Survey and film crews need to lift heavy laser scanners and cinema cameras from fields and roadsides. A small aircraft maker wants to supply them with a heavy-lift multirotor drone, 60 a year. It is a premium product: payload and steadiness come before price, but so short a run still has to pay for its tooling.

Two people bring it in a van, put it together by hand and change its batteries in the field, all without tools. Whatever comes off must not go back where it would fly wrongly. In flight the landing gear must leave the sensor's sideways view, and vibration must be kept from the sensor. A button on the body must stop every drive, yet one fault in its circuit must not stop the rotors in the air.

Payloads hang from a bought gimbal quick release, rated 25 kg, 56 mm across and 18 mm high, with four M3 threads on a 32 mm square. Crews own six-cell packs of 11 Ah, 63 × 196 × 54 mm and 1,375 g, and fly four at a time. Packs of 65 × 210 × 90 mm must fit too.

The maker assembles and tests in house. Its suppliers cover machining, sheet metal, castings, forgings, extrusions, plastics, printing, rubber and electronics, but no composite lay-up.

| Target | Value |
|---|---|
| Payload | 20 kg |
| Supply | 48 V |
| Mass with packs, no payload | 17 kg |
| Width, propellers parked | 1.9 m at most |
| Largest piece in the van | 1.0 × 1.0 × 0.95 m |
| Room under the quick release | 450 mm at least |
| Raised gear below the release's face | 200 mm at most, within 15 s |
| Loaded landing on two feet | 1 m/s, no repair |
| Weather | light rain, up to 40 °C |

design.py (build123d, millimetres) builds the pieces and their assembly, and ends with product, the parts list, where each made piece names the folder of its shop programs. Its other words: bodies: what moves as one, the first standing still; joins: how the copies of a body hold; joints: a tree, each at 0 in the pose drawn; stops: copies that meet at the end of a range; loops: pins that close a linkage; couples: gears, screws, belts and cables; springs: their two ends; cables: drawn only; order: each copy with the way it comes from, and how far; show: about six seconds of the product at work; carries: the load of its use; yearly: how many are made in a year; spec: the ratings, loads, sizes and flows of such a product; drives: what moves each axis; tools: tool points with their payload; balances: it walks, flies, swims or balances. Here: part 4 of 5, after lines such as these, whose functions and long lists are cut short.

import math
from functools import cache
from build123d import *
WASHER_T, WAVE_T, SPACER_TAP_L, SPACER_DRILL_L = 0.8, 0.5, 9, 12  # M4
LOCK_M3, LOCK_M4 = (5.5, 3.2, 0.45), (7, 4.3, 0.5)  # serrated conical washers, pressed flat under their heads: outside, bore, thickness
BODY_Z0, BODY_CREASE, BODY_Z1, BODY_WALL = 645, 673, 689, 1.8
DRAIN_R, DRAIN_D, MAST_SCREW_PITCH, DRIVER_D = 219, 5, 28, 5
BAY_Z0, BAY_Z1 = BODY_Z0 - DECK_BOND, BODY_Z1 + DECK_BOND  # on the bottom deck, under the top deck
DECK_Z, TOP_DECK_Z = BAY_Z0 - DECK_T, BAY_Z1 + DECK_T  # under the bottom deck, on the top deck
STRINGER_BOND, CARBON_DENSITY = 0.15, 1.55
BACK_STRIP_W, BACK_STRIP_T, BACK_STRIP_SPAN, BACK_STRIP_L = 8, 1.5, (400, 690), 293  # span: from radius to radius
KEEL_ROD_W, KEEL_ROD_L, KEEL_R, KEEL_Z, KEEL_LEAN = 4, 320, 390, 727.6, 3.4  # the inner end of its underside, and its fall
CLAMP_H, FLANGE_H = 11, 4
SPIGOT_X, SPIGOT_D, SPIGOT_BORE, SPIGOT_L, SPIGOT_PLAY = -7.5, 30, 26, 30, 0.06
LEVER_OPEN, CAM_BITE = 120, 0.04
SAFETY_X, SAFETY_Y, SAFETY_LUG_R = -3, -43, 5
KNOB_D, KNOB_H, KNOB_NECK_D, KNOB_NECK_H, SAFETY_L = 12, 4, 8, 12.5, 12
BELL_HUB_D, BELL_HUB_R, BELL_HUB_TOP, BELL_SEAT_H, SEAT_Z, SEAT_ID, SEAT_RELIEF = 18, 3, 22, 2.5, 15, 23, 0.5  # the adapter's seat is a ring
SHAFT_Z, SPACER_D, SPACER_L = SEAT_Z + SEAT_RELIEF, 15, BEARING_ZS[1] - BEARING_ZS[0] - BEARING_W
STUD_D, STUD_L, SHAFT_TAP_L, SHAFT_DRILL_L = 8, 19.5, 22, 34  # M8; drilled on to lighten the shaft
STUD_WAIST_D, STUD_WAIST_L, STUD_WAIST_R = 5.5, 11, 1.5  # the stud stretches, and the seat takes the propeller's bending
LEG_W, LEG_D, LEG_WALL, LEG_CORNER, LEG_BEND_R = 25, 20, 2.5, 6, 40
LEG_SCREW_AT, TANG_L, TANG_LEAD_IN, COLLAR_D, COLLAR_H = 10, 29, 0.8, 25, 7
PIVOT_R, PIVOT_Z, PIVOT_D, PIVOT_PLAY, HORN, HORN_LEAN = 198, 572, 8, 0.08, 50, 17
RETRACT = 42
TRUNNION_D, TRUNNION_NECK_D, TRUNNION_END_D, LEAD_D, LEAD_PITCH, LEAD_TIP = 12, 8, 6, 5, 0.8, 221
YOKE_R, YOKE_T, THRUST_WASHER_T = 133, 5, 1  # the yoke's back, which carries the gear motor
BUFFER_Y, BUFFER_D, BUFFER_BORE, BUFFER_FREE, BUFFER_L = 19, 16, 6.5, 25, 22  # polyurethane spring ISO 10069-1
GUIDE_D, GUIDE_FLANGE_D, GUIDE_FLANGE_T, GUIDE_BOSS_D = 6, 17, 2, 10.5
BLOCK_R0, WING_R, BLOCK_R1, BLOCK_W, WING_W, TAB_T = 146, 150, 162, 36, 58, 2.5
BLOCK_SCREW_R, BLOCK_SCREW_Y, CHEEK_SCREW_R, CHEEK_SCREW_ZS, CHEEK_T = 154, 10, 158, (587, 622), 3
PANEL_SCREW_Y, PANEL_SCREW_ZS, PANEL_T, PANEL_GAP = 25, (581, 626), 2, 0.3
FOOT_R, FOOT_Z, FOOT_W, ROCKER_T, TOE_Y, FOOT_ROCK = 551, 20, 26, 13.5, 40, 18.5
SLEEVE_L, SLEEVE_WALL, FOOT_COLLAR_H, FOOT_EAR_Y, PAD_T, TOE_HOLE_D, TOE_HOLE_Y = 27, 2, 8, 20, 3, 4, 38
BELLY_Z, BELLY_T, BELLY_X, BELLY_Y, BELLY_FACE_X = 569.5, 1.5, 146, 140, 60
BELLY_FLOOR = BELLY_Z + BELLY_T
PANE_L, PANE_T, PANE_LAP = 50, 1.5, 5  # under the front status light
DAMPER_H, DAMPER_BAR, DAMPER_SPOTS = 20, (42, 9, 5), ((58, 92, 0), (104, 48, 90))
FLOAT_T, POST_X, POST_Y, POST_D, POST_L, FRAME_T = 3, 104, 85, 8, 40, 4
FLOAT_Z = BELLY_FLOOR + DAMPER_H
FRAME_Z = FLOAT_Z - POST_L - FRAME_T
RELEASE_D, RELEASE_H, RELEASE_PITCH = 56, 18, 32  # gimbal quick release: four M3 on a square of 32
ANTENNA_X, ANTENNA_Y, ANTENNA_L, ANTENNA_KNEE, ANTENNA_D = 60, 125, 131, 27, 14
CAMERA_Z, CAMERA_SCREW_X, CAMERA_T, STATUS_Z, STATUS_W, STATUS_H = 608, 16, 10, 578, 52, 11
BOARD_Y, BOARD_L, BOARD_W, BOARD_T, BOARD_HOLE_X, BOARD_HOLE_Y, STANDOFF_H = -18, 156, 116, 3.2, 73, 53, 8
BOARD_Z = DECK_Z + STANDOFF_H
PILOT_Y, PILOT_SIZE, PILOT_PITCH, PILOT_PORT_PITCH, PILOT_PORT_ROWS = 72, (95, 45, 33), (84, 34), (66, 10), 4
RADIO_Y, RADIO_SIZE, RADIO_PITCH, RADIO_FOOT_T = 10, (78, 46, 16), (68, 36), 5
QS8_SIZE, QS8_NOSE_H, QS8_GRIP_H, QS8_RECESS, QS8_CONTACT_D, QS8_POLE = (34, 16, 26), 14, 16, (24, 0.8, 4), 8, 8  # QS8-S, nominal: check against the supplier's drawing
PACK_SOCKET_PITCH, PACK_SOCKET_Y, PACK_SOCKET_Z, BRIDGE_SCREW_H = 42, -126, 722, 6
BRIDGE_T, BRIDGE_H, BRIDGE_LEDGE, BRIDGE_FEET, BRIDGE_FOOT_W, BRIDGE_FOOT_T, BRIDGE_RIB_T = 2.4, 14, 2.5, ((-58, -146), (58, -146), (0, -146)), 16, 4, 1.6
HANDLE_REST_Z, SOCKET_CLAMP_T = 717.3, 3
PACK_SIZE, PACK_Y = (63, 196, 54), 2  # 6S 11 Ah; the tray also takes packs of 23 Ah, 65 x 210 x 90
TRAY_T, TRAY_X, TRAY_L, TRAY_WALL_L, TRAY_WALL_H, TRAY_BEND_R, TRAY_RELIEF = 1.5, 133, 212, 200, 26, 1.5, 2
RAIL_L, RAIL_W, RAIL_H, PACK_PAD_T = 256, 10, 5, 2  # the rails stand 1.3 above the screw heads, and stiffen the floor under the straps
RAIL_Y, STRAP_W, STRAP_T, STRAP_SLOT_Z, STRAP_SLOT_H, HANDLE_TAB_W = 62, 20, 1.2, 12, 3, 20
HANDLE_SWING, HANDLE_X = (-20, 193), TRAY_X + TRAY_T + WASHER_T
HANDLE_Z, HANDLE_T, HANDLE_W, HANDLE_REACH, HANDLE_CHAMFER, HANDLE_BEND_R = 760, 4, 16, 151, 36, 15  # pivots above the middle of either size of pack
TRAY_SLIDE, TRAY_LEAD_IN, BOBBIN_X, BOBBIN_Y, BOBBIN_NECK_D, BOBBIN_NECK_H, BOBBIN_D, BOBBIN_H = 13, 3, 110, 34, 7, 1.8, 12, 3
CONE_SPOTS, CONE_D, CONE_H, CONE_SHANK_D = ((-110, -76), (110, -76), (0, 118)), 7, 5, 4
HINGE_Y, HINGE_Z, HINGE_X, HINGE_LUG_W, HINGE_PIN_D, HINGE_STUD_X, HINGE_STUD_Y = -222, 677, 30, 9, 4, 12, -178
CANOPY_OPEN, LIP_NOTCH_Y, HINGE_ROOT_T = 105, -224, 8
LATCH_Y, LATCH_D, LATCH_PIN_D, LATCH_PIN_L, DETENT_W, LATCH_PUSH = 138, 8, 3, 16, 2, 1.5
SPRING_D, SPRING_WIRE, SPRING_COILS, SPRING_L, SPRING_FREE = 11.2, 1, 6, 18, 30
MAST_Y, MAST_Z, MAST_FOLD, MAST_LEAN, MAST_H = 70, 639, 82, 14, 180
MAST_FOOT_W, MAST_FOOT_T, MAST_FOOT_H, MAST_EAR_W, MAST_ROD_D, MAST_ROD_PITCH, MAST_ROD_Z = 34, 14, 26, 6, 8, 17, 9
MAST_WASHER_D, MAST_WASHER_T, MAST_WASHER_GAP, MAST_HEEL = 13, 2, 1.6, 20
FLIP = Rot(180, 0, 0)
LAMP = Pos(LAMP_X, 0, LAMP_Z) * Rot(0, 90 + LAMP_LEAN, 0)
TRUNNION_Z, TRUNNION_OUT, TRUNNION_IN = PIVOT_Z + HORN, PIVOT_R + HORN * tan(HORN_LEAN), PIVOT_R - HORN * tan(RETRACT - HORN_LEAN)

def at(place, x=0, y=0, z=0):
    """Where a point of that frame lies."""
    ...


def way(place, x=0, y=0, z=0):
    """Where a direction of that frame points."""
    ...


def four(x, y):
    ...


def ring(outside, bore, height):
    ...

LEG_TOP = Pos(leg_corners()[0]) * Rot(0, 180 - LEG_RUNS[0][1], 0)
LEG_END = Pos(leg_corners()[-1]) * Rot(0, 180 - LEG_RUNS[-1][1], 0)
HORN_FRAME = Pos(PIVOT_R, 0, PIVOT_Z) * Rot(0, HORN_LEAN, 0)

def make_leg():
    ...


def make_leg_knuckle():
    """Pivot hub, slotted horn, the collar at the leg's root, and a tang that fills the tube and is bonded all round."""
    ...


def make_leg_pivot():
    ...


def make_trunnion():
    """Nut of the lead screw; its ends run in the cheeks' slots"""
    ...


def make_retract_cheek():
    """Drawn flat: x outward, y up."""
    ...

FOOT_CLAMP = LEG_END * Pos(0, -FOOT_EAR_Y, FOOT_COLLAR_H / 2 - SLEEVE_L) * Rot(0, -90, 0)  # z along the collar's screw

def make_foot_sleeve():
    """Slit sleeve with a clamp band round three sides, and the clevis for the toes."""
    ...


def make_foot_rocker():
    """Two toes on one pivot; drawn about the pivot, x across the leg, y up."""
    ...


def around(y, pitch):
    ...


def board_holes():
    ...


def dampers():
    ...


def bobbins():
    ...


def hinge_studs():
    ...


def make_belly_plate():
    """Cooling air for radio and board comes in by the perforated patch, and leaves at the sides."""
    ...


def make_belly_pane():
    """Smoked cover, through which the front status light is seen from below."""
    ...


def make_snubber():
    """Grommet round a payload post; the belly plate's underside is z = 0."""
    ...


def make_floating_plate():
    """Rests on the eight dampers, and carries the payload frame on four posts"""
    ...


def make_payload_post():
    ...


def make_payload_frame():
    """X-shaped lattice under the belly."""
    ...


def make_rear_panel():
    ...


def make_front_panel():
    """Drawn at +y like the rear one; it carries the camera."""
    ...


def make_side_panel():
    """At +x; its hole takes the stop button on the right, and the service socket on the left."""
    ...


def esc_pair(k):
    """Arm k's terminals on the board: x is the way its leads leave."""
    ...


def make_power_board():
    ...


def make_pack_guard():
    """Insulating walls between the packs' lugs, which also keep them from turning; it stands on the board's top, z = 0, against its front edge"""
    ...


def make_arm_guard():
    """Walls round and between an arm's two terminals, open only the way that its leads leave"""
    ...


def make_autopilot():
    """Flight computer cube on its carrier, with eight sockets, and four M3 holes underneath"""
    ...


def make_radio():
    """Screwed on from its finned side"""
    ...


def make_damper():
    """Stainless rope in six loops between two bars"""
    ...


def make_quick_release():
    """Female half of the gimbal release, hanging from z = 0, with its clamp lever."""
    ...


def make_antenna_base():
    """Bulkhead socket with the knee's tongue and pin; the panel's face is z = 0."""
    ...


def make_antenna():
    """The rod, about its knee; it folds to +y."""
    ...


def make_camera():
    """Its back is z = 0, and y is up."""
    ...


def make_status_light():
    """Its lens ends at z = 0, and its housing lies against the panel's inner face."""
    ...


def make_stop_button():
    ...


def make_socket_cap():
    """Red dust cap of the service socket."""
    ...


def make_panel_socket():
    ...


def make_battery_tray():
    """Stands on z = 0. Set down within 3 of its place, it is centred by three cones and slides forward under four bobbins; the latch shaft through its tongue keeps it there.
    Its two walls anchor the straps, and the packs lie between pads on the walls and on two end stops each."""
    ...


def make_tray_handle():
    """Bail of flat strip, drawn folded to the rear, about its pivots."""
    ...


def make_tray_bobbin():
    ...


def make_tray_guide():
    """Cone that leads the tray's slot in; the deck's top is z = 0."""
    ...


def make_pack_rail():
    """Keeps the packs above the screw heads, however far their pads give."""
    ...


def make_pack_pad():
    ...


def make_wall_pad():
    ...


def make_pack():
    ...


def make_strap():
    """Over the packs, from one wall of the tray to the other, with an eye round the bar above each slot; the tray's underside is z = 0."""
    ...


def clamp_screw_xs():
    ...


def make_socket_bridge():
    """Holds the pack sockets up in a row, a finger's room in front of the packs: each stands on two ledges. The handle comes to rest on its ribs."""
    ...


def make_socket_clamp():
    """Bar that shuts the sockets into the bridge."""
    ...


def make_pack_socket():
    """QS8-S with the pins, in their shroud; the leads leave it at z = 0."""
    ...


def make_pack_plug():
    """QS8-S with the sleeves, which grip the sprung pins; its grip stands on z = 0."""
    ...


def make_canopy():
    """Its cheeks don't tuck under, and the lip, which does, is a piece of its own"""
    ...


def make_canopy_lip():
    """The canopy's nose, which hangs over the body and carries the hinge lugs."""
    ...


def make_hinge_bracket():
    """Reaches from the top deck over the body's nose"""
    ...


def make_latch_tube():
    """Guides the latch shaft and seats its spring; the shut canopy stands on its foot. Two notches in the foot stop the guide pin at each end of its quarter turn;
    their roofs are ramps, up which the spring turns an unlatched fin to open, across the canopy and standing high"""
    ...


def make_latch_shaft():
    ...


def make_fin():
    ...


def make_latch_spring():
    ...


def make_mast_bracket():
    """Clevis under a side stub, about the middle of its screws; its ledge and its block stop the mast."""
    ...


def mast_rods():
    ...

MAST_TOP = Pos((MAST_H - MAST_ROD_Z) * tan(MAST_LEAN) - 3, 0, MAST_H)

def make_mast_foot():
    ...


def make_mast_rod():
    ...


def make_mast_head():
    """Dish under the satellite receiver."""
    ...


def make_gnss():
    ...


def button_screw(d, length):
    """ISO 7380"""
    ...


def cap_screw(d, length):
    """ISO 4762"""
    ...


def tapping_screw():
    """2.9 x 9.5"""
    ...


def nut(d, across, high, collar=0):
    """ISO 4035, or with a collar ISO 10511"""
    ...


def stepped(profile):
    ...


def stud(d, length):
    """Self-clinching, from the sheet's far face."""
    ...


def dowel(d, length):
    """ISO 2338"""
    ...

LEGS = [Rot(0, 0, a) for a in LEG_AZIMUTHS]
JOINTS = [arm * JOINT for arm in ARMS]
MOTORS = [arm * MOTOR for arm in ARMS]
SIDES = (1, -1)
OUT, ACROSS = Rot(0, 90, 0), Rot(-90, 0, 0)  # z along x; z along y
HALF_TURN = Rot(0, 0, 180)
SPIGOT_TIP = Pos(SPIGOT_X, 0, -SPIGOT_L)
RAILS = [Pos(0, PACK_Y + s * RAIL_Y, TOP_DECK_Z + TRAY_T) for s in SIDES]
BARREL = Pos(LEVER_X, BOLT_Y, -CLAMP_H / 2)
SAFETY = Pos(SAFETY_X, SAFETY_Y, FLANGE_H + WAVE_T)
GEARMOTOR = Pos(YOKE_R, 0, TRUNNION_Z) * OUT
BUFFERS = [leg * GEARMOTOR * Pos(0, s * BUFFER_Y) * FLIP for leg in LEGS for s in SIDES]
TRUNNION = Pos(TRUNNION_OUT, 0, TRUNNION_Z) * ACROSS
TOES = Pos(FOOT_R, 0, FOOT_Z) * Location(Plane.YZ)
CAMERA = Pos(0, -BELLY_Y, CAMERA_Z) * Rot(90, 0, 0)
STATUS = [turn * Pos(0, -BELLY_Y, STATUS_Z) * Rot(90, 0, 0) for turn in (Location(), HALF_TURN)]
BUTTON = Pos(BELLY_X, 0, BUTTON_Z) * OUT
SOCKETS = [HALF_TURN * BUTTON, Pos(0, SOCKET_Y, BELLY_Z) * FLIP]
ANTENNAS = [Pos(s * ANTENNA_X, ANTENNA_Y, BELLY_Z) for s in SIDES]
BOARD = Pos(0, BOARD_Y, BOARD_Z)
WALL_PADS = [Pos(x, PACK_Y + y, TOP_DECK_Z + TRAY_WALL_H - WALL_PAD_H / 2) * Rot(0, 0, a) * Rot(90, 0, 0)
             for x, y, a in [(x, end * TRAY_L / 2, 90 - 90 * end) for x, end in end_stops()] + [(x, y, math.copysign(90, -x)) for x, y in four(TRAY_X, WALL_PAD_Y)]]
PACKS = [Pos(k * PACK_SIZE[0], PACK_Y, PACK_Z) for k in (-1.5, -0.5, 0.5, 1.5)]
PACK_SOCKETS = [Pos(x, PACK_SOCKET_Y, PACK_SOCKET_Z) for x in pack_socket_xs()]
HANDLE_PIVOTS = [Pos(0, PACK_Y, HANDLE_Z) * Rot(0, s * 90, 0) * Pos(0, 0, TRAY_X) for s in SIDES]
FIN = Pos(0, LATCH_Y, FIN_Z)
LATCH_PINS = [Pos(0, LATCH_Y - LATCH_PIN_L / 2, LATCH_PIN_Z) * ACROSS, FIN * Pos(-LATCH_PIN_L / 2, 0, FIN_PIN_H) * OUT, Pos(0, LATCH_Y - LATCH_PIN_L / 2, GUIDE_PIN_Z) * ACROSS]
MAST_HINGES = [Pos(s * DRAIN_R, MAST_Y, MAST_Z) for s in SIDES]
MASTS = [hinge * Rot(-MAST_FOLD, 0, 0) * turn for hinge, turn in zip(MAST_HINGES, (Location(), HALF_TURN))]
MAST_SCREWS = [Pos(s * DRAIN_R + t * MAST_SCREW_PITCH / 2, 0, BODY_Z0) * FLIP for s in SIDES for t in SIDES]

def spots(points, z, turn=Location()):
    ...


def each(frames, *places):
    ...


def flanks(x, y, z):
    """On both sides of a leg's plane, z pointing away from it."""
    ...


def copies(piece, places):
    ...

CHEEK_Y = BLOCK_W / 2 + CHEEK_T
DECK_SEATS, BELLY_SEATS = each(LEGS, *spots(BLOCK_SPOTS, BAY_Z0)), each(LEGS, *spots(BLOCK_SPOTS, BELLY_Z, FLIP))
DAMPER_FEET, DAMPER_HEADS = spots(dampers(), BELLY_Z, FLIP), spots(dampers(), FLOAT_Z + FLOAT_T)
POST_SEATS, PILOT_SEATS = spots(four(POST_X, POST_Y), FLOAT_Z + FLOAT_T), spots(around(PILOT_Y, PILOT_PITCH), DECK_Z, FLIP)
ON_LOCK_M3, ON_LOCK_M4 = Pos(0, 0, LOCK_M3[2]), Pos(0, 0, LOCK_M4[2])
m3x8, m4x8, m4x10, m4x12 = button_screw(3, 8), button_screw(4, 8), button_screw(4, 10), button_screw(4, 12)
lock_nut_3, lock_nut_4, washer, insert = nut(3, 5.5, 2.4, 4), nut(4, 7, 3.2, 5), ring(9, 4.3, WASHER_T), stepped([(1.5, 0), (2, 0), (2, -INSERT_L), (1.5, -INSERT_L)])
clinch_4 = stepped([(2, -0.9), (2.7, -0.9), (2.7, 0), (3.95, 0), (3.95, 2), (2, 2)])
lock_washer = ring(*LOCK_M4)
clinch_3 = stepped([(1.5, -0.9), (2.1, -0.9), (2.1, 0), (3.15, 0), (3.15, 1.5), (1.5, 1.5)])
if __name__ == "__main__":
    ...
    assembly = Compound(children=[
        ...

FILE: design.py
        *copies(cap_screw(4, 35), each(BUFFERS, Pos(0, 0, BUFFER_L + GUIDE_FLANGE_T))),  # Buffer screw
        *copies(make_trunnion(), each(LEGS, TRUNNION)),  # Trunnion
        *copies(make_retract_cheek(), each(LEGS, *[Pos(0, y, 0) * Rot(90, 0, 0) for y in (CHEEK_Y, -BLOCK_W / 2)])),  # Retract cheek
        *copies(m4x10, each(LEGS, *[p for x, z in [*[(CHEEK_SCREW_R, z) for z in CHEEK_SCREW_ZS], (PIVOT_R, PIVOT_Z)] for p in flanks(x, CHEEK_Y, z)])),  # Cheek screw
        *copies(make_leg_pivot(), each(LEGS, Pos(PIVOT_R, -BLOCK_W / 2, PIVOT_Z) * ACROSS)),  # Leg pivot
        *copies(ring(16, 8.4, 1.6), each(LEGS, *flanks(PIVOT_R, BLOCK_W / 2 - 1.6, PIVOT_Z))),  # Pivot washer
        *copies(make_leg_knuckle(), LEGS),  # Leg knuckle
        *copies(make_leg(), LEGS),  # Leg
        *copies(m4x12, each(LEGS, LEG_TOP * Pos(-LEG_D / 2, 0, LEG_SCREW_AT) * Rot(0, -90, 0))),  # Leg screw
        *copies(make_foot_sleeve(), LEGS),  # Foot sleeve
        *copies(cap_screw(3, 20), each(LEGS, FOOT_CLAMP * Pos(0, 0, 8))),  # Collar screw
        *copies(lock_nut_3, each(LEGS, FOOT_CLAMP * Pos(0, 0, -8) * FLIP)),  # Collar nut
        *copies(make_foot_rocker(), each(LEGS, TOES)),  # Foot rocker
        *copies(cap_screw(4, 30), each(LEGS, TOES * Pos(0, 0, FOOT_W / 2 - 2))),  # Toe screw
        *copies(lock_nut_4, each(LEGS, TOES * Pos(0, 0, -FOOT_W / 2) * FLIP)),  # Toe nut
        *copies(stepped([(0, 0), (5, 0), (4.2, -PAD_T), (0, -PAD_T)]), each(LEGS, *[Pos(FOOT_R, s * TOE_Y, PAD_T) for s in SIDES])),  # Toe pad
        HALF_TURN * make_front_panel(),  # Front panel-1
        Location() * make_rear_panel(),  # Rear panel-1
        *copies(make_side_panel(), [Location(), HALF_TURN]),  # Side panel
        *copies(button_screw(3, 6), each(LEGS, *[Pos(WING_R + TAB_T, s * PANEL_SCREW_Y, z) * OUT for s in SIDES for z in PANEL_SCREW_ZS])),  # Panel screw
        CAMERA * make_camera(),  # Camera-1
        *copies(insert, [CAMERA * Pos(s * CAMERA_SCREW_X, 0) for s in SIDES]),  # Camera insert
        *copies(cap_screw(3, 12), [CAMERA * Pos(s * CAMERA_SCREW_X, 0, CAMERA_T - 3) for s in SIDES]),  # Camera screw
        *copies(make_status_light(), STATUS),  # Status light
        BUTTON * make_stop_button(),  # Stop button-1
        *copies(make_panel_socket(), SOCKETS),  # Panel socket
        SOCKETS[0] * make_socket_cap(),  # Socket cap-1
        *copies(nut(12, 18, 6), [place * Pos(0, 0, -t) * FLIP for place, t in zip([BUTTON, *SOCKETS], (PANEL_T, PANEL_T, BELLY_T))]),  # Panel nut
        Pos(0, 0, BELLY_Z) * make_belly_plate(),  # Belly plate-1
        Pos(0, PANE_L / 2 - BELLY_Y, BELLY_Z - PANE_T) * make_belly_pane(),  # Belly pane-1
        *copies(lock_washer, BELLY_SEATS),  # Belly lock washer
        *copies(m4x8, each(BELLY_SEATS, ON_LOCK_M4)),  # Belly screw
        *copies(make_snubber(), spots(four(POST_X, POST_Y), BELLY_Z)),  # Snubber
        *copies(make_antenna_base(), ANTENNAS),  # Antenna base
        *copies(make_antenna(), each(ANTENNAS, Pos(0, 0, -ANTENNA_KNEE))),  # Antenna
        *copies(nut(6, 10, 3), each(ANTENNAS, Pos(0, 0, BELLY_T))),  # Antenna nut
        *copies(make_damper(), [Pos(x, y, BELLY_FLOOR) * Rot(0, 0, a) for x, y, a in dampers()]),  # Damper
        *copies(lock_washer, DAMPER_FEET + DAMPER_HEADS),  # Damper lock washer
        *copies(button_screw(4, 6), each(DAMPER_FEET, ON_LOCK_M4)),  # Damper foot screw
        Pos(0, 0, FLOAT_Z) * make_floating_plate(),  # Floating plate-1
        *copies(m4x8, each(DAMPER_HEADS, ON_LOCK_M4)),  # Damper head screw
        *copies(make_payload_post(), spots(four(POST_X, POST_Y), FLOAT_Z - POST_L)),  # Payload post
        *copies(lock_washer, POST_SEATS),  # Post lock washer
        *copies(m4x10, each(POST_SEATS, ON_LOCK_M4)),  # Post screw
        Pos(0, 0, FRAME_Z) * make_payload_frame(),  # Payload frame-1
        *copies(m4x12, spots(four(POST_X, POST_Y), FRAME_Z, FLIP)),  # Frame screw
        Pos(0, 0, FRAME_Z) * make_quick_release(),  # Quick release-1
        *copies(button_screw(3, 10), spots(four(RELEASE_PITCH / 2, RELEASE_PITCH / 2), FRAME_Z + FRAME_T)),  # Release screw
        *copies(ring(4.2, 3, STANDOFF_H), spots(board_holes(), DECK_Z)),  # Standoff
        BOARD * make_power_board(),  # Power board-1
        *copies(m3x8, spots(board_holes(), BOARD_Z + BOARD_T)),  # Board screw
        BOARD * Pos(0, 0, BOARD_T) * make_pack_guard(),  # Pack guard-1
        *copies(make_arm_guard(), [BOARD * Pos(0, 0, BOARD_T) * esc_pair(k) for k in range(1, 7)]),  # Arm guard
        Pos(0, PILOT_Y, BAY_Z0) * make_autopilot(),  # Autopilot-1
        Pos(0, RADIO_Y, DECK_Z) * FLIP * make_radio(),  # Radio-1
        *copies(ring(*LOCK_M3), PILOT_SEATS),  # Autopilot lock washer
        *copies(m3x8, each(PILOT_SEATS, ON_LOCK_M3)),  # Autopilot screw
        *copies(clinch_3, spots(around(RADIO_Y, RADIO_PITCH), BAY_Z0)),  # Radio nut
        *copies(m3x8, spots(around(RADIO_Y, RADIO_PITCH), DECK_Z - RADIO_FOOT_T, FLIP)),  # Radio screw
        *copies(clinch_4, spots(bobbins(), BAY_Z1, FLIP)),  # Bobbin nut
        *copies(make_tray_bobbin(), spots(bobbins(), TOP_DECK_Z)),  # Tray bobbin
        *copies(m4x8, spots(bobbins(), TOP_DECK_Z + BOBBIN_H)),  # Bobbin screw
        *copies(make_tray_guide(), spots(CONE_SPOTS, TOP_DECK_Z)),  # Tray guide
        *copies(stud(3, 10), spots(BRIDGE_FEET, BAY_Z1)),  # Bridge stud
        Location() * make_socket_bridge(),  # Socket bridge-1
        *copies(lock_nut_3, spots(BRIDGE_FEET, TOP_DECK_Z + BRIDGE_FOOT_T)),  # Bridge nut
        *copies(make_pack_socket(), PACK_SOCKETS),  # Pack socket
        Location() * make_socket_clamp(),  # Socket clamp-1
        *copies(tapping_screw(), [Pos(x, PACK_SOCKET_Y + QS8_SIZE[1] / 2 + SOCKET_CLAMP_T, PACK_SOCKET_Z + BRIDGE_SCREW_H) * ACROSS for x in clamp_screw_xs()]),  # Pack socket screw
        *copies(make_pack_plug(), each(PACK_SOCKETS, Pos(0, 0, QS8_SIZE[2]))),  # Pack plug
        Pos(0, 0, TOP_DECK_Z) * make_battery_tray(),  # Battery tray-1
        *copies(make_pack_rail(), RAILS),  # Pack rail
        *copies(make_pack_pad(), each(RAILS, Pos(0, 0, RAIL_H))),  # Pack pad
        *copies(make_wall_pad(), WALL_PADS),  # Wall pad
        *copies(make_pack(), PACKS),  # Pack
        *copies(make_strap(), [Pos(0, PACK_Y + s * RAIL_Y, TOP_DECK_Z) for s in SIDES]),  # Strap
        Pos(0, PACK_Y, HANDLE_Z) * make_tray_handle(),  # Tray handle-1
        *copies(button_screw(4, 14), each(HANDLE_PIVOTS, FLIP)),  # Handle screw
        *copies(washer, each(HANDLE_PIVOTS, Pos(0, 0, TRAY_T))),  # Handle washer
        *copies(ring(9, 4.3, WAVE_T), each(HANDLE_PIVOTS, Pos(0, 0, TRAY_T + WASHER_T + HANDLE_T))),  # Handle spring
        *copies(lock_nut_4, each(HANDLE_PIVOTS, Pos(0, 0, TRAY_T + WASHER_T + HANDLE_T + WAVE_T))),  # Handle nut
        *copies(stud(4, 16), spots(hinge_studs(), BAY_Z1)),  # Hinge stud
        Location() * make_hinge_bracket(),  # Hinge bracket-1
        *copies(lock_nut_4, spots(hinge_studs(), TOP_DECK_Z + HINGE_ROOT_T)),  # Hinge nut
        *copies(dowel(HINGE_PIN_D, 16), [Pos(s * (HINGE_X + HINGE_LUG_W), HINGE_Y, HINGE_Z) * Rot(0, -s * 90, 0) for s in SIDES]),  # Hinge pin
        Location() * make_canopy(),  # Canopy-1
        Location() * make_canopy_lip(),  # Canopy lip-1
        Location() * make_latch_tube(),  # Latch tube-1
        FIN * Pos(0, 0, -SPRING_L) * make_latch_spring(),  # Latch spring-1
        Pos(0, LATCH_Y) * make_latch_shaft(),  # Latch shaft-1
        FIN * make_fin(),  # Fin-1
        *copies(ring(LATCH_PIN_D + 0.04, LATCH_PIN_D - 1.2, LATCH_PIN_L), LATCH_PINS),  # Latch pin
        *copies(insert, MAST_SCREWS),  # Mast insert
        *copies(make_mast_bracket(), [Pos(s * DRAIN_R, 0) for s in SIDES]),  # Mast bracket
        *copies(cap_screw(3, 16), each(MAST_SCREWS, Pos(0, 0, BODY_Z0 - MAST_Z + 4))),  # Bracket screw
        *copies(make_mast_foot(), MASTS),  # Mast foot
        *copies(make_mast_rod(), each(MASTS, *mast_rods())),  # Mast rod
        *copies(make_mast_head(), MASTS),  # Mast head
        *copies(make_gnss(), each(MASTS, MAST_TOP)),  # Satellite receiver

        *copies(ring(MAST_WASHER_D, 4.3, MAST_WASHER_T), each(MAST_HINGES, *[Rot(0, s * 90, 0) * Pos(0, 0, (MAST_FOOT_W + MAST_WASHER_GAP - MAST_WASHER_T) / 2) for s in SIDES])),  # Mast washer
        *copies(cap_screw(4, 55), [hinge * Rot(0, s * 90, 0) * Pos(0, 0, MAST_FOOT_W / 2 + MAST_WASHER_GAP + MAST_EAR_W) for hinge, s in zip(MAST_HINGES, SIDES)]),  # Mast screw
        *copies(lock_nut_4, [hinge * Rot(0, -s * 90, 0) * Pos(0, 0, MAST_FOOT_W / 2 + MAST_WASHER_GAP + MAST_EAR_W) for hinge, s in zip(MAST_HINGES, SIDES)]),  # Mast nut
    ])


# ---------------------------------------------------------------- product
UP, DOWN, FRONT, REAR, RIGHT, LEFT = [0, 0, 1], [0, 0, -1], [0, -1, 0], [0, 1, 0], [1, 0, 0], [-1, 0, 0]
BLACK, RED, ANODISED = "#1c1c1e paint", "#dc1218 paint", "#1a1a1c anodised"
AL, AL_SHEET, AL_HARD, GLASS_PA, STAINLESS = "aluminium 6061-T6", "aluminium 5052-H32", "aluminium 7075-T6", "PA6-GF30", "stainless steel 303"
LEAD_TURN = 360 / LEAD_PITCH
ARM_NUMBERS, LEG_NUMBERS = range(1, 7), range(1, 5)


def xyz(v):
    return [round(c, 3) + 0 for c in v]


def point(place, *local):
    return xyz(at(place, *local))


def toward(place, *local):
    return [round(c, 5) + 0 for c in way(place, *local)]


def named(name, count, group=1):
    """The copies of that piece in one of several like groups."""
    return [f"{name}-{count * (group - 1) + k + 1}" for k in range(count)]


def made(name, material, finish, **more):
    return {"folder": name.lower().replace(" ", "_"), "material": material, "finish": finish, **more}


def unit(name, material, grams, finish="black plastic", **more):
    return {"bought": name, "material": material, "grams": grams, "finish": finish, **more}


def thread(male, d, pitch, start, end, **more):
    return {"male": male, "d": d, "pitch": pitch, "from": list(start), "to": list(end), **more}


def tapped(d, pitch, places, z0, z1):
    return [thread(False, d, pitch, (*p, z0), (*p, z1)) for p in places]


def handed(name, k):
    """Shaft, adapter or propeller of rotor k."""
    hand = (("clockwise", "anticlockwise") if name == "Propeller" else ("right", "left"))[k % 2]
    return f"{name} {hand}-{(k + 1) // 2}"


SECTOR_LOWERS, SECTOR_ARMS = ["Body lower red-1", "Body lower-1", "Body lower-2"], [(1, 6), (2, 3), (4, 5)]
MAST_SECTORS = (3, 2)
PANEL_THREAD = [thread(True, 12, 1, (0, 0, 0), (0, 0, -9))]
RETRACT_UNIT = "lead screw actuator: 16 mm gear motor 12 V 0.5 A with driver and end switches, M5 x 0.8, 200 N, 400 N peak, 2500 N static"
ANTENNA_UNIT = "2.4 GHz rod antenna with a friction knee, on a bulkhead socket"
BOOM_CONNECTOR = "polarised blind-mate connector with floating contacts, 2 x 60 A and 4 signal"

pieces = {name: made(name, material, finish) for material, finish, names in [
    (GLASS_PA, BLACK, "Body lower, Body upper, Boom upper, Boom lower"),
    ("ABS", BLACK, "Canopy"),
    ("PA12", BLACK, "Pod rim, Front panel, Rear panel, Side panel, Foot sleeve, Foot rocker, Canopy lip, Mast bracket, Mast foot, Mast head"),
    ("PA12", "grey plastic", "Hinge bracket, Latch tube, Socket bridge, Socket clamp, Pack guard, Arm guard"),
    ("ABS", "black plastic", "Pack rail"),
    ("acrylic", "#2a2a2e plastic", "Belly pane"),
    ("PA12", "#8e9094 paint", "Fin"),
    (AL, ANODISED, "Bottom deck, Top deck, Floating plate, Payload post, Tray bobbin, Tray handle, Retract block, Motor plate, Motor base, Mast rod"),
    (AL, "aluminium", "Hub disc"),
    (AL_HARD, ANODISED, "Stub block, Boom block, Boom socket, Boom spigot, Leg knuckle, Retract cheek, Thrust yoke, Belly plate, Payload frame"),
    (AL_HARD, "#c0281e anodised", "Clamp lever"),
    (STAINLESS, RED, "Safety screw"),
    (AL, "#a8552a anodised", "Motor bell"),
    (AL_SHEET, ANODISED, "Battery tray"),
    (AL, BLACK, "Leg"),
    (STAINLESS, "stainless steel", "Clamp barrel, Tray guide, Leg pivot, Motor shaft left, Motor shaft right"),
    (AL_HARD, "aluminium", "Latch shaft, Prop adapter left, Prop adapter right, Motor sleeve, Bearing spacer, Buffer guide"),
    ("phosphor bronze", "bronze", "Trunnion"),
    ("stainless steel 304", "stainless steel", "Latch spring"),
    ("foam", "black rubber", "Boom gasket, Air baffle, Pack pad, Wall pad"),
    ("FR4", "green", "Power board"),
] for name in names.split(", ")}
pieces["Body lower red"] = made("Body lower", GLASS_PA, RED)
pieces["Safety screw"]["threads"] = [thread(True, 4, 0.7, (0, 0, -2), (0, 0, -SAFETY_L))]
pieces["Boom socket"]["threads"] = tapped(4, 0.7, [(SAFETY_X, SAFETY_Y)], 0, -CLAMP_H)
pieces["Trunnion"]["threads"] = [thread(False, LEAD_D, LEAD_PITCH, (-TRUNNION_D / 2, 0, 0), (TRUNNION_D / 2, 0, 0))]
for hand in ("left", "right"):
    pieces[f"Motor shaft {hand}"]["threads"] = tapped(STUD_D, 1.25, [(0, 0)], SHAFT_Z, SHAFT_Z + SHAFT_TAP_L)
    pieces[f"Prop adapter {hand}"]["threads"] = [thread(True, STUD_D, 1.25, (0, 0, SEAT_Z + STUD_WAIST_L), (0, 0, SEAT_Z + STUD_L))]
pieces |= {name: {"bought": size, **({"finish": "blackened steel"} if size.startswith(("ISO47", "ISO73", "ISO105", "ISO106")) and "Belly" not in name else {})} for size, names in [
    ("ISO4762 M3x12", "Camera screw, Retract motor screw"), ("ISO4762 M3x16", "Bracket screw, Connector screw"), ("ISO4762 M3x20", "Collar screw"), ("ISO4762 M4x20", "Motor screw"),
    ("ISO4762 M4x16", "Socket screw"), ("ISO4762 M5x12", "Spigot screw"), ("ISO10642 M5x12", "Flange screw"), ("ISO10642 M3x40", "Stub tie screw, Boom tie screw"),
    ("ISO4026 M3x3", "Barrel screw"), ("ISO4026 M3x4", "Plug screw"), ("ISO2338 4x24", "Coding pin"), ("ISO2338 4x6", "Coding blank"), ("ISO7089 M5", "Thrust washer"), ("ISO10511 M5", "Thrust nut"),
    ("ISO4762 M4x30", "Draw bolt, Toe screw"), ("ISO4762 M4x35", "Buffer screw"), ("ISO4762 M4x50", "Column screw"), ("ISO4762 M4x55", "Mast screw"),
    ("ISO7380 M3x6", "Panel screw"), ("ISO7380 M3x8", "Autopilot screw, Radio screw, Board screw"), ("ISO7380 M3x10", "Release screw"), ("ISO7380 M3x14", "Hub screw"),
    ("ISO7380 M4x6", "Damper foot screw"), ("ISO7380 M4x8", "Deck screw, Belly screw, Damper head screw, Bobbin screw"),
    ("ISO7380 M4x10", "Cheek screw, Post screw"), ("ISO7380 M4x12", "Leg screw, Frame screw"), ("ISO7380 M4x14", "Handle screw"), ("TAPPING 2.9x9.5", "Controller screw, Pack socket screw"),
    ("ISO10511 M3", "Collar nut, Bridge nut"), ("ISO10511 M4", "Hinge nut, Toe nut, Handle nut, Mast nut"), ("ISO4035 M12x1", "Panel nut"), ("ISO4035 M6x0.75", "Antenna nut"),
    ("ISO7089 M4", "Draw washer"), ("NYLON M4", "Handle washer"), ("DIN137 M4", "Safety washer, Handle spring"), ("NYLON M8", "Pivot washer"), ("DIN6799 9", "Shaft clip"),
    ("ISO2338 4x16", "Hinge pin"), ("CLINCH M3", "Radio nut"), ("CLINCH M4", "Column nut, Bobbin nut"), ("STANDOFF M3x8", "Standoff"), ("STUD M3x10", "Bridge stud"), ("STUD M4x16", "Hinge stud"),
    ("INSERT M3x6", "Camera insert, Mast insert, Stub insert, Boom insert"), ("BEARING 6901", "Bearing outer ring, Bearing inner ring"), ("FOOT 10x3", "Toe pad"),
] for name in names.split(", ")}
pieces |= {
    "Stator": unit("frameless outrunner motor 8114, 36N42P, 120 rpm/V, 48 V 2000 W", "steel", 190, "copper"),
    "Magnet ring": unit("frameless outrunner motor 8114, 36N42P, 120 rpm/V, 48 V 2000 W", "steel", 105, "blackened steel"),
    "Propeller anticlockwise": unit("carbon propeller 28 x 9.2, anticlockwise", "carbon fibre", 95),
    "Propeller clockwise": unit("carbon propeller 28 x 9.2, clockwise", "carbon fibre", 95),
    **{name: unit(f"pultruded carbon {kind} {w} x {t}, 135 GPa, cut to {length}", "carbon fibre", round(w * t * length * CARBON_DENSITY / 1000, 1)) for name, kind, w, t, length in [
        *[(f"Back stringer {hand}", "strip", BACK_STRIP_W, BACK_STRIP_T, BACK_STRIP_L) for hand in ("left", "right")], ("Keel stringer", "square rod", KEEL_ROD_W, KEEL_ROD_W, KEEL_ROD_L)]},
    "Speed controller": unit("brushless speed controller 12S 60 A, 80 A peak, potted on a finned heat sink, with enable input and lamp output", "aluminium", 65, "aluminium"),
    "Lamp": unit("LED navigation lamp 5 V 0.5 W", "PC", 1, "#e8e8e8 plastic"),
    "Grommet": unit("cable grommet for a hole of 8", "rubber EPDM", 0.2, "black rubber"),
    "Lead trim": unit("edge trim for 1.5 sheet, 160 long", "rubber EPDM", 1.2, "black rubber"),
    "Header trim": unit("edge trim for 1.5 sheet, 360 long", "rubber EPDM", 2.5, "black rubber"),
    "Snubber": unit("grommet for a hole of 20, bore 16", "rubber EPDM", 1, "black rubber"),
    "Socket cap": unit("dust cap for an M12 socket", "rubber EPDM", 1.5, "#dc1218 rubber"),
    "Mast washer": unit("EPDM washer 13 x 4.3 x 2", "rubber EPDM", 0.3, "black rubber"),
    **{f"{name} lock washer": unit("serrated conical lock washer S4, 7 x 4.3 x 0.5", "stainless steel", 0.1, "stainless steel") for name in ("Deck", "Belly", "Damper", "Post")},
    "Autopilot lock washer": unit("serrated conical lock washer S3, 5.5 x 3.2 x 0.45", "stainless steel", 0.05, "stainless steel"),
    "Shaft shim": unit("shim ring 12 x 15.5, picked from 0.3 to 0.7 for 0.05 of end float", "stainless steel", 0.3, "stainless steel"),
    "Latch pin": unit("spring pin ISO 8752 3 x 16", "stainless steel", 0.7, "stainless steel"),
    "Boom plug": unit(BOOM_CONNECTOR + ", plug", "PA6", 8),
    "Stub socket": unit(BOOM_CONNECTOR + ", socket", "PA6", 8),
    "Retract motor": unit(RETRACT_UNIT, "steel", 48, "steel"),
    "Lead screw": unit(RETRACT_UNIT, "steel", 14, "steel", threads=[thread(True, LEAD_D, LEAD_PITCH, (0, 0, YOKE_T - 2), (0, 0, LEAD_TIP - YOKE_R))]),
    "Buffer": unit(f"polyurethane spring ISO 10069-1, {BUFFER_D} x {BUFFER_BORE} x {BUFFER_FREE}, 80 Shore A, fitted at {BUFFER_L}", "TPU", 4.5, "#3c8a46 rubber"),
    "Damper": unit("wire rope isolator, 20 high, 100 N", "stainless steel", 20, "stainless steel",
                   threads=tapped(4, 0.7, [(0, 0)], 0, DAMPER_BAR[2]) + tapped(4, 0.7, [(0, 0)], DAMPER_H, DAMPER_H - DAMPER_BAR[2])),
    "Quick release": unit("gimbal quick release, 25 kg", "aluminium", 85, ANODISED, threads=tapped(3, 0.5, four(RELEASE_PITCH / 2, RELEASE_PITCH / 2), 0, -7)),
    "Antenna": unit(ANTENNA_UNIT, "ABS", 12),
    "Antenna base": unit(ANTENNA_UNIT, "ABS", 6, threads=[thread(True, 6, 0.75, (0, 0, 0), (0, 0, 8))]),
    "Camera": unit("pilot's camera 12 V 2 W", "ABS", 20),
    "Status light": unit("LED status light 5 V 1 W", "PC", 5, "#4a4a4e plastic"),
    "Stop button": unit("latching stop button M12, two normally closed contacts, 24 V 1 A", "PA6", 10, "#dc1218 plastic", threads=PANEL_THREAD),
    "Panel socket": unit("panel socket M12, 7 poles, 5 A", "PA6", 8, threads=PANEL_THREAD),
    "Autopilot": unit("triple-redundant autopilot on its carrier, 5 V 2.5 A, with sockets for two supplies, outputs, CAN, two receivers and two radios", "ABS", 75, "#e0701c plastic", threads=tapped(3, 0.5, around(0, PILOT_PITCH), 0, 7)),
    "Radio": unit("control and video radio 2.4 GHz, 12 V 6 W", "aluminium", 70, "aluminium"),
    "Satellite receiver": unit("satellite receiver with compass, 5 V 0.5 W", "ABS", 35),
    "Pack": unit("lithium polymer pack 6S 22.2 V 11 Ah 25C, with 200 A fuse, protection board and thermistor", "ABS", 1375, "#33363c plastic"),
    "Pack plug": unit("anti-spark connector QS8-S, 180 A, with sleeves", "PA6", 16, "#e0b81c plastic"),
    "Pack socket": unit("anti-spark connector QS8-S, 180 A, with pins", "PA6", 14, "#e0b81c plastic"),
    "Strap": unit("battery strap 20 x 650 with sewn eye and cam buckle", "webbing", 18, "black fabric", flexible=True),
}

bodies, joins, joints, stops, loops, couples, drives, cables, order = {"frame": []}, [], [], [], [], [], [], [], []


def joined(kind, *pairs):
    joins.extend([a, b, kind] for a, b in pairs)


def put(copies, side=None, travel=60, **more):
    return {"put": [copies] if isinstance(copies, str) else copies, **({"from": side, "travel": travel} if side else {}), **more}


def aside(name, *steps):
    return {"group": name, "steps": list(steps)}


def joint(name, kind, on, place, axis, *members, **more):
    """A body of that name and its joint, on the axis through the frame's origin."""
    bodies[name] = list(members)
    joints.append({"name": name, "type": kind, "on": on, "moves": name, "at": point(place), "axis": toward(place, *axis), **more})


# Every screw that has no lock nut is set with thread locker; only the safety screws and the propeller adapters go in dry.
# The screws in decks, belly plate and floating plate that are too short to stretch keep their preload by a sprung lock washer.
# ---- Bottom deck with the retract blocks
joined("press", *[(name, "Bottom deck-1") for name in named("Column nut", 12) + named("Radio nut", 4) + named("Standoff", 4)])  # self-clinching
joined("glue", ("Header trim-1", "Bottom deck-1"), *[(name, "Top deck-1") for name in ["Lead trim-1", *named("Tray guide", 3)]])
order += [put("Bottom deck-1"), put(named("Column nut", 12), DOWN, 10), put(named("Radio nut", 4), UP, 10), put(named("Standoff", 4), DOWN, 15), put("Header trim-1", DOWN, 10)]
for k, leg in zip(LEG_NUMBERS, LEGS):
    out, inward = toward(leg, 1, 0, 0), toward(leg, -1, 0, 0)
    order += [aside(f"actuator {k}", put(f"Thrust yoke-{k}"), put([f"Retract motor-{k}", f"Lead screw-{k}"], inward, 95), put(named("Retract motor screw", 2, k), inward, 50),
                    put(f"Thrust washer-{k}", out, 90), put(f"Thrust nut-{k}", out, 90)),
              aside(f"retract {k}", put(f"Retract block-{k}"), put(f"@actuator {k}", inward, 90), *[put(named(name, 2, k), inward, 55) for name in ("Buffer", "Buffer guide", "Buffer screw")]),
              put(f"@retract {k}", DOWN, 90), put(named("Deck lock washer", 2, k), UP, 10), put(named("Deck screw", 2, k), UP, 15)]

# ---- Body sectors, with the boom sockets; in a jig they are bonded to both decks, the column screws draw all together, and their seams are filled with sealant
# Nylon and aluminium grow unlike, so the decks are bonded with elastic polyurethane, on a line of 0.5 that the pads at the columns set
for n, (lower, arms) in enumerate(zip(SECTOR_LOWERS, SECTOR_ARMS), 1):
    upper, steps = f"Body upper-{n}", []
    joined("glue", (lower, upper))
    joined("glue", (lower, "Bottom deck-1"), (upper, "Top deck-1"))  # elastic polyurethane, 0.5 thick
    if n in MAST_SECTORS:
        inserts = named("Mast insert", 2, MAST_SECTORS.index(n) + 1)
        joined("press", *[(name, lower) for name in inserts])  # knurled, and set hot
        steps += [put(inserts, DOWN, 12)]
    locks = []
    for k in arms:
        up, block, socket, inserts = toward(JOINTS[k - 1], 0, 0, 1), f"Stub block-{k}", f"Boom socket-{k}", named("Stub insert", 2, k)
        joined("glue", (block, lower), (block, upper), (socket, block))
        joined("press", (f"Coding pin-{k}", socket), *[(name, lower) for name in inserts])  # the inserts are knurled, and set hot
        steps += [put(inserts, UP, 12), put(block, UP, 80)]
        locks += [put(named("Stub tie screw", 2, k), UP, 45), put(socket, up, 50), put(named("Socket screw", 2, k), up, 20), put(f"Coding pin-{k}", up, 15),
                  put(f"Stub socket-{k}", up), put(f"Connector screw-{k}", up), put(f"Boom gasket-{k}", up)]
    order += [aside(f"sector {n}", put(lower), *steps, put(upper, UP, 90), *locks), put(f"@sector {n}", UP, 120)]
joined("press", *[(name, "Top deck-1") for name in named("Hinge stud", 2) + named("Bridge stud", 3) + named("Bobbin nut", 4)])  # self-clinching
order += [aside("top", put("Top deck-1"), put(named("Hinge stud", 2) + named("Bridge stud", 3) + named("Bobbin nut", 4), DOWN, 20), put("Lead trim-1", DOWN, 10),
                put(named("Tray guide", 3), UP, 10)),
          put("@top", UP, 60), put(named("Column screw", 12), UP, 60), put(named("Tray bobbin", 4), UP, 10), put(named("Bobbin screw", 4), UP, 15),
          aside("bridge", put("Socket bridge-1"), put(named("Pack socket", 4), REAR, 20), put("Socket clamp-1", REAR, 10), put(named("Pack socket screw", 5), REAR, 15)),
          put("@bridge", UP, 20), put(named("Bridge nut", 3), UP, 12)]

# ---- Avionics: board and autopilot go in through the hatch, the radio from below. The power leads end in ring lugs, which are bolted to the board's top,
# each between two walls of a guard
joined("glue", *[(name, "Power board-1") for name in ["Pack guard-1", *named("Arm guard", 6)]])
order += [aside("board", put("Power board-1"), put(["Pack guard-1", *named("Arm guard", 6)], UP, 25)), put("@board", UP, 70), put(named("Board screw", 4), UP, 15), put("Autopilot-1", UP, 70),
          put(named("Autopilot lock washer", 4), DOWN, 10), put(named("Autopilot screw", 4), DOWN, 15), put("Radio-1", DOWN, 90), put(named("Radio screw", 4), DOWN, 25)]

# ---- Belly floor with the payload's isolator
for k, place in enumerate(ANTENNAS, 1):
    joint(f"antenna {k}", "hinge", "frame", place * Pos(0, 0, -ANTENNA_KNEE), (1, 0, 0), f"Antenna-{k}", range=[0, 90], holds_by=[f"Antenna base-{k}", f"Antenna-{k}"])
joined("snap", *[(name, "Belly plate-1") for name in named("Snubber", 4)])
joined("glue", ("Belly pane-1", "Belly plate-1"))
order += [aside("floor", put("Belly plate-1"), put("Belly pane-1", DOWN, 10), put(named("Snubber", 4), DOWN, 10), put(named("Damper", 8), UP, 20),
                put(named("Damper lock washer", 8), DOWN, 10), put(named("Damper foot screw", 8), DOWN, 12), put("Floating plate-1", UP, 30),
                put(named("Damper lock washer", 8, 2), UP, 10), put(named("Damper head screw", 8), UP, 15),
                put(named("Payload post", 4), DOWN, 50), put(named("Post lock washer", 4), UP, 10), put(named("Post screw", 4), UP, 15),
                *[put([f"Antenna base-{k}", f"Antenna-{k}"], DOWN, 20) for k in (1, 2)], put(named("Antenna nut", 2), UP, 15), put("Panel socket-2", DOWN, 25), put("Panel nut-3", UP, 25)),
          put("@floor", DOWN, 80), put(named("Belly lock washer", 8), DOWN, 10), put(named("Belly screw", 8), DOWN, 15),
          aside("payload mount", put("Payload frame-1"), put("Quick release-1", DOWN, 20), put(named("Release screw", 4), UP, 15)),
          put("@payload mount", DOWN, 150), put(named("Frame screw", 4), DOWN, 20)]

# ---- Legs: the lead screw draws the trunnion in, and this swings the horn. The screw locks itself, and its thrust nut hands the leg's load to the yoke, past the gear motor.
for k, leg in zip(LEG_NUMBERS, LEGS):
    out, sides = toward(leg, 1, 0, 0), [toward(leg, 0, s, 0) for s in SIDES]
    joint(f"leg {k}", "hinge", "frame", leg * Pos(PIVOT_R, 0, PIVOT_Z), (0, -1, 0),
          *[f"{name}-{k}" for name in ("Leg knuckle", "Leg", "Leg screw", "Foot sleeve", "Collar screw", "Collar nut", "Toe screw", "Toe nut")], range=[0, RETRACT], lifted=True)
    joint(f"trunnion {k}", "slide", "frame", leg * TRUNNION, (-1, 0, 0), f"Trunnion-{k}", range=[0, round(TRUNNION_OUT - TRUNNION_IN, 2)])
    joint(f"lead screw {k}", "hinge", "frame", leg * GEARMOTOR, (0, 0, 1), f"Lead screw-{k}", f"Thrust nut-{k}")
    joint(f"toes {k}", "hinge", f"leg {k}", leg * TOES, (0, 0, 1), f"Foot rocker-{k}", *named("Toe pad", 2, k), range=[-FOOT_ROCK, FOOT_ROCK], holds_by="load", lifted=True)
    stops += [{"joint": f"toes {k}", "at": s * FOOT_ROCK, "between": [f"Foot rocker-{k}", f"Foot sleeve-{k}"]} for s in SIDES]
    loops.append({"between": [f"leg {k}", f"trunnion {k}"], "type": "slot", "at": point(leg * TRUNNION), "axis": sides[0], "along": toward(leg * HORN_FRAME, 0, 0, 1)})
    couples.append({"follows": f"lead screw {k}", "drive": f"trunnion {k}", "ratio": LEAD_TURN, "between": [f"Lead screw-{k}", f"Trunnion-{k}"]})
    drives.append({"joint": f"leg {k}", "by": [f"Retract motor-{k}", f"Lead screw-{k}"], "rated": 10, "peak": 20, "speed": 4.2})
    joined("glue", (f"Leg knuckle-{k}", f"Leg-{k}"), *[(name, f"Foot rocker-{k}") for name in named("Toe pad", 2, k)])
    joined("clamp", (f"Foot sleeve-{k}", f"Leg-{k}"))
    screws = named("Cheek screw", 6, k)
    order += [aside(f"horn {k}", put(f"Leg knuckle-{k}"), put(f"Trunnion-{k}", sides[0], 45), put(f"Leg pivot-{k}", sides[0], 45),
                    *[put(name, side, 10) for name, side in zip(named("Pivot washer", 2, k), sides)]),
              put(f"@horn {k}", out, 40),
              *[step for name, side, first in zip(named("Retract cheek", 2, k), sides, (0, 1)) for step in (put(name, side, 15), put(screws[first::2], side, 15))],
              put(f"Leg-{k}", toward(leg * LEG_TOP, 0, 0, 1), 40), put(f"Leg screw-{k}", toward(leg * LEG_TOP, -1, 0, 0), 15),
              aside(f"foot {k}", put(f"Foot sleeve-{k}"), put(f"Foot rocker-{k}", DOWN, 30), put(f"Toe screw-{k}", out, 35), put(f"Toe nut-{k}", toward(leg, -1, 0, 0), 8),
                    put(named("Toe pad", 2, k), DOWN, 10)),
              put(f"@foot {k}", toward(leg * LEG_END, 0, 0, 1), 45), put(f"Collar screw-{k}", toward(leg * FOOT_CLAMP, 0, 0, 1), 25), put(f"Collar nut-{k}", toward(leg * FOOT_CLAMP, 0, 0, -1), 10)]

# ---- Masts: the rubber washers are bonded to the foot with cyanoacrylate, go into the bracket with it, and rub on its ears
for k, (mast, hinge, s) in enumerate(zip(MASTS, MAST_HINGES, SIDES), 1):
    rods, foot, head, along = named("Mast rod", 2, k), f"Mast foot-{k}", f"Mast head-{k}", toward(mast * mast_rods()[0], 0, 0, 1)
    washers = named("Mast washer", 2, k)
    joint(f"mast {k}", "hinge", "frame", hinge, (1, 0, 0), foot, *washers, *rods, head, f"Satellite receiver-{k}", range=[0, MAST_FOLD], holds_by=[washers[1], f"Mast bracket-{k}"])
    stops += [{"joint": f"mast {k}", "at": end, "between": [foot, f"Mast bracket-{k}"]} for end in (0, MAST_FOLD)]
    joined("glue", *[(name, end) for name in rods for end in (foot, head)], *[(name, foot) for name in washers], (f"Satellite receiver-{k}", head))
    order += [aside(f"stalk {k}", put(foot), put(washers[0], RIGHT, 10), put(washers[1], LEFT, 10), put(rods, along, 30), put(head, along, 25),
                    put(f"Satellite receiver-{k}", toward(mast, 0, 0, 1), 15)),
              aside(f"mast {k}", put(f"Mast bracket-{k}"), put(f"@stalk {k}", UP, 30), put(f"Mast screw-{k}", [s, 0, 0], 60), put(f"Mast nut-{k}", [-s, 0, 0], 10)),
              put(f"@mast {k}", path=[[0, 0, -12], [s * 150, 0, 0]]), put(named("Bracket screw", 2, k), DOWN, 20)]

# ---- Belly panels: each comes off by its own four screws
joined("press", *[(name, "Front panel-1") for name in named("Camera insert", 2)])  # knurled, and set hot
joined("glue", ("Status light-1", "Front panel-1"), ("Status light-2", "Rear panel-1"))
joined("press", ("Socket cap-1", "Panel socket-1"))
order += [aside("nose", put("Front panel-1"), put(named("Camera insert", 2), FRONT, 12), put("Camera-1", FRONT, 20), put(named("Camera screw", 2), FRONT, 20), put("Status light-1", REAR, 15)),
          put("@nose", FRONT, 200),
          aside("tail", put("Rear panel-1"), put("Status light-2", FRONT, 15)), put("@tail", REAR, 200),
          aside("right side", put("Side panel-1"), put("Stop button-1", RIGHT, 25), put("Panel nut-1", LEFT, 25)), put("@right side", path=[[28, 0, 0], [0, 0, -200]]),
          aside("left side", put("Side panel-2"), put("Panel socket-1", LEFT, 25), put("Panel nut-2", RIGHT, 25), put("Socket cap-1", LEFT, 10)), put("@left side", path=[[-28, 0, 0], [0, 0, -200]]),
          *[put(named("Panel screw", 2, 2 * k - n), path=[point(leg, 10), point(leg, 40, s * 20)]) for k, leg in zip(LEG_NUMBERS, LEGS) for n, s in zip((1, 0), SIDES)]]

# ---- Packs on their tray, and the canopy whose fin locks both
# The tray lifts off its bobbins only when it is slid to the rear, with its plugs pulled; only the slide is a joint here
joint("tray", "slide", "frame", Pos(0, PACK_Y, TOP_DECK_Z), (0, 1, 0), "Battery tray-1", *named("Pack rail", 2), *named("Pack pad", 2), *named("Wall pad", 12), *named("Pack", 4), *named("Strap", 2),
      *named("Handle screw", 2), *named("Handle washer", 2), *named("Handle spring", 2), *named("Handle nut", 2),
      range=[0, TRAY_SLIDE], lifts_off=True, holds_by=["Latch shaft-1", "Battery tray-1"], after={"canopy": CANOPY_OPEN})
joint("handle", "hinge", "tray", Pos(0, PACK_Y, HANDLE_Z), (1, 0, 0), "Tray handle-1", range=list(HANDLE_SWING), after={"canopy": CANOPY_OPEN}, holds_by=["Handle washer-1", "Tray handle-1"])
joint("canopy", "hinge", "frame", Pos(0, HINGE_Y, HINGE_Z), (1, 0, 0), "Canopy-1", "Canopy lip-1", "Latch tube-1", "Latch spring-1", *named("Hinge pin", 2),
      range=[0, CANOPY_OPEN], holds_by="hand", after={"fin.slide": LATCH_PUSH, "fin.turn": 90})
joint("fin", "turn-slide", "canopy", FIN, (0, 0, -1), "Fin-1", "Latch shaft-1", *named("Latch pin", 3), range={"slide": [0, LATCH_PUSH], "turn": [0, 90]},
      after={"fin.slide": LATCH_PUSH}, holds_by=["Latch pin-1", "Top deck-1"])
# Open, the canopy leans past the upright against the safety screw of one front boom lock, so that hinge and lip bear little
stops += [{"joint": "canopy", "at": 0, "between": ["Latch tube-1", "Battery tray-1"]}, {"joint": "canopy", "at": CANOPY_OPEN, "between": ["Canopy-1", "Safety screw-6"]}]
stops += [{"joint": "fin.turn", "at": end, "between": ["Latch pin-3", "Latch tube-1"]} for end in (0, 90)]
joined("glue", *[(name, "Battery tray-1") for name in named("Pack rail", 2) + named("Wall pad", 12)], *zip(named("Pack pad", 2), named("Pack rail", 2)), ("Canopy lip-1", "Canopy-1"), ("Latch tube-1", "Canopy-1"))
joined("tie", *[(strap, "Battery tray-1") for strap in named("Strap", 2)])  # by a sewn eye and a cam buckle, they draw the packs down between their pads
joined("press", *zip(named("Pack plug", 4), named("Pack socket", 4)))  # sprung contacts, pulled by hand
joined("glue", *[(name, "Canopy lip-1") for name in named("Hinge pin", 2)])
joined("press", *[(name, "Latch shaft-1") for name in named("Latch pin", 3)])
# The latch shaft goes through the keyhole, is turned a quarter and rises into its detent; turn and rise are one helical move here
order += [aside("packs", put("Battery tray-1"), put("Tray handle-1", UP, 40), put(named("Handle washer", 2), UP, 25),
                *[step for k, s in enumerate(SIDES, 1) for step in (put(f"Handle screw-{k}", [-s, 0, 0], 17), put(f"Handle spring-{k}", [s, 0, 0], 10), put(f"Handle nut-{k}", [s, 0, 0], 10))],
                put(named("Pack rail", 2), UP, 30), put(named("Pack pad", 2), UP, 30), put(named("Wall pad", 12), UP, 30), *[put(name, UP, 70) for name in named("Pack", 4)], put(named("Strap", 2), in_place="threaded")),
          put("@packs", path=[[0, TRAY_SLIDE, 0], [0, 0, 170]]), put(named("Pack plug", 4), UP, 25),
          aside("latch", put("Latch shaft-1"), put(["Latch pin-1", "Latch pin-3"], REAR, 25)), put("@latch", path=[[0, 0, -LATCH_PUSH], [0, 0, 40]], lead=4 * LATCH_PUSH, at=point(FIN)),
          aside("hinge", put("Canopy lip-1"), put("Hinge bracket-1", REAR, 30), *[put(f"Hinge pin-{k}", path=[[-s * 20, 0, 0], [0, 0, 40]]) for k, s in enumerate(SIDES, 1)]),
          put("@hinge", UP, 50), put(named("Hinge nut", 2), UP, 15),
          aside("hood", put("Canopy-1"), put("Latch tube-1", DOWN, 160)), put("@hood", UP, 170), put("Latch spring-1", UP, 40), put("Fin-1", UP, 20), put("Latch pin-2", RIGHT, 30)]

# ---- Booms, motors and propellers
# A boom goes only into a socket of its own turning sense: in any other the coding pin meets the blank, 5 before the contacts touch.
# Cooling air comes from the belly through stub and lock; the bell draws about 0.75 l/s of it between the controller's fins, which then run 33 K over the air in a loaded hover.
# Each bearing is pressed on by its inner ring while the shaft's end stands on the anvil; the outer rings slip into their bond, and a jig keeps the stator off the magnets.
# The stringers carry the boom's bending. They are bonded with toughened methacrylate, filleted on both flanks, to shells that have been conditioned and primed;
#   a glass scrim in the bond keeps the carbon off truss and motor plate.
# Each draw bolt is wound in 0.5 past the point where the shut cam touches, for a squeeze of 450 N, and locked there by the barrel's set screw;
#   the jaws are drawn as they are made, not sprung
for k, (lock, motor) in enumerate(zip(JOINTS, MOTORS), 1):
    up, down, lift, sink = toward(motor, 0, 0, 1), toward(motor, 0, 0, -1), toward(lock, 0, 0, 1), toward(lock, 0, 0, -1)
    upper, lower, block, spigot, socket, rim, base, bell = f"Boom upper-{k}", f"Boom lower-{k}", *[f"{name}-{k}" for name in ("Boom block", "Boom spigot", "Boom socket", "Pod rim", "Motor base", "Motor bell")]
    shaft, adapter, prop = (handed(name, k) for name in ("Motor shaft", "Prop adapter", "Propeller"))
    outers, inners, unscrewed = named("Bearing outer ring", 2, k), named("Bearing inner ring", 2, k), round(360 * SAFETY_L / 0.7)
    inserts, ties, grommets, sleeves = (named(name, count, k) for name, count in (("Boom insert", 2), ("Boom tie screw", 2), ("Grommet", 3), ("Motor sleeve", 4)))
    backs, keels = [f"Back stringer {hand}-{k}" for hand in ("left", "right")], named("Keel stringer", 2, k)
    joint(f"lever {k}", "hinge", "frame", lock * BARREL, (0, 0, 1), f"Clamp lever-{k}", range=[0, LEVER_OPEN], holds_by=[f"Clamp lever-{k}", socket])
    joint(f"safety {k}", "screw", "frame", lock * SAFETY, (0, 0, 1), f"Safety screw-{k}", f"Safety washer-{k}", pitch=0.7, range=[0, unscrewed], comes_out=True)
    joint(f"boom {k}", "slide", "frame", lock * SPIGOT_TIP, (0, 0, 1), upper, lower, block, spigot, base, *outers, *inserts, *ties, *grommets, *sleeves, *backs, *keels,
          *named("Motor screw", 4, k), *named("Controller screw", 2, k),
          *[f"{name}-{k}" for name in ("Coding blank", "Spigot screw", "Flange screw", "Boom plug", "Plug screw", "Pod rim", "Lamp", "Air baffle", "Speed controller", "Motor plate", "Stator")],
          range=[0, SPIGOT_L + 10], comes_out=True, after={f"lever {k}": LEVER_OPEN, f"safety {k}": unscrewed}, holds_by=[socket, spigot])
    joint(f"rotor {k}", "hinge", f"boom {k}", motor, (0, 0, 1 if k % 2 else -1), bell, shaft, adapter, prop, *inners, *named("Hub screw", 4, k),
          *[f"{name}-{k}" for name in ("Magnet ring", "Bearing spacer", "Shaft shim", "Shaft clip", "Hub disc")])
    stops += [{"joint": f"lever {k}", "at": end, "between": [f"Clamp lever-{k}", f"Draw bolt-{k}"]} for end in (0, LEVER_OPEN)]
    drives.append({"joint": f"rotor {k}", "by": [f"Stator-{k}", f"Magnet ring-{k}"], "rated": 3.2, "peak": 4.8, "speed": 5760 * 6})
    joined("glue", (upper, lower), (block, upper), (block, lower), (f"Air baffle-{k}", lower), (f"Coding blank-{k}", spigot), (rim, lower), (f"Motor plate-{k}", rim), (f"Lamp-{k}", rim),
           (f"Stator-{k}", base), (f"Magnet ring-{k}", bell), *[(name, base) for name in outers], *[(name, upper) for name in sleeves])
    joined("glue", *[(name, to) for name in backs for to in (upper, block)], *[(name, to) for name in keels for to in (lower, block, f"Motor plate-{k}")])  # methacrylate
    joined("press", (shaft, bell), *[(name, shaft) for name in inners], *[(name, lower) for name in inserts])  # the inserts are knurled, and set hot
    joined("snap", (f"Shaft clip-{k}", shaft), *[(name, base) for name in grommets])
    order += [aside(f"stator {k}", put(base), put(grommets, up, 12), put(f"Stator-{k}", down, 30)),
              aside(f"motor {k}", put(bell), put(shaft, up, 20), put([outers[0], inners[0]], up, 40), put(f"Bearing spacer-{k}", up, 30), put(f"Magnet ring-{k}", up, 35),
                    put(f"@stator {k}", up, 45), put([outers[1], inners[1]], up, 15), put(f"Shaft shim-{k}", up, 10), put(f"Shaft clip-{k}", toward(motor, -1, 0, 0), 45)),
              aside(f"propeller {k}", put(prop), put(adapter, up, 20), put(f"Hub disc-{k}", down, 10), put(named("Hub screw", 4, k), down, 20)),
              aside(f"spigot {k}", put(spigot), put(f"Coding blank-{k}", lift, 8)),
              aside(f"throat {k}", put(rim), put(f"Motor plate-{k}", up, 10)),
              aside(f"roof {k}", put(upper), put(backs, down, 60)),
              aside(f"boom {k}", put(lower), put(inserts, up, 12), put(block, up, 70), put(keels, up, 70), put(f"Air baffle-{k}", up, 50), put(f"@roof {k}", up, 90), put(ties, up, 55), put(sleeves, up, 30),
                    put(f"@spigot {k}", sink, 40), put([f"Spigot screw-{k}", f"Flange screw-{k}"], sink, 45), put(f"Boom plug-{k}", sink, 25), put(f"Plug screw-{k}", toward(lock, -1, 0, 0), 8),
                    put(f"@throat {k}", down, 40), put(f"Lamp-{k}", toward(motor * LAMP, 0, 0, 1), 10),
                    put(f"Speed controller-{k}", path=[xyz(at(motor, 72, 0, -10.5) - at(motor)), xyz(Vector(down) * 70)]), put(named("Controller screw", 2, k), down, 60),
                    put(f"@motor {k}", down, 45), put(named("Motor screw", 4, k), up, 35)),
              aside(f"cam {k}", put(f"Clamp lever-{k}"), put(f"Clamp barrel-{k}", lift, 15)),
              put(f"@cam {k}", toward(lock, 1, 1, 0), 30), put(f"Draw washer-{k}", toward(lock, -1, 0, 0), 8), put(f"Draw bolt-{k}", toward(lock, -1, 0, 0), 32), put(f"Barrel screw-{k}", lift, 8),
              put(f"@boom {k}", lift, 60), put(f"Safety washer-{k}", lift, 5), put(f"Safety screw-{k}", lift, 20), put(f"@propeller {k}", down, 25)]
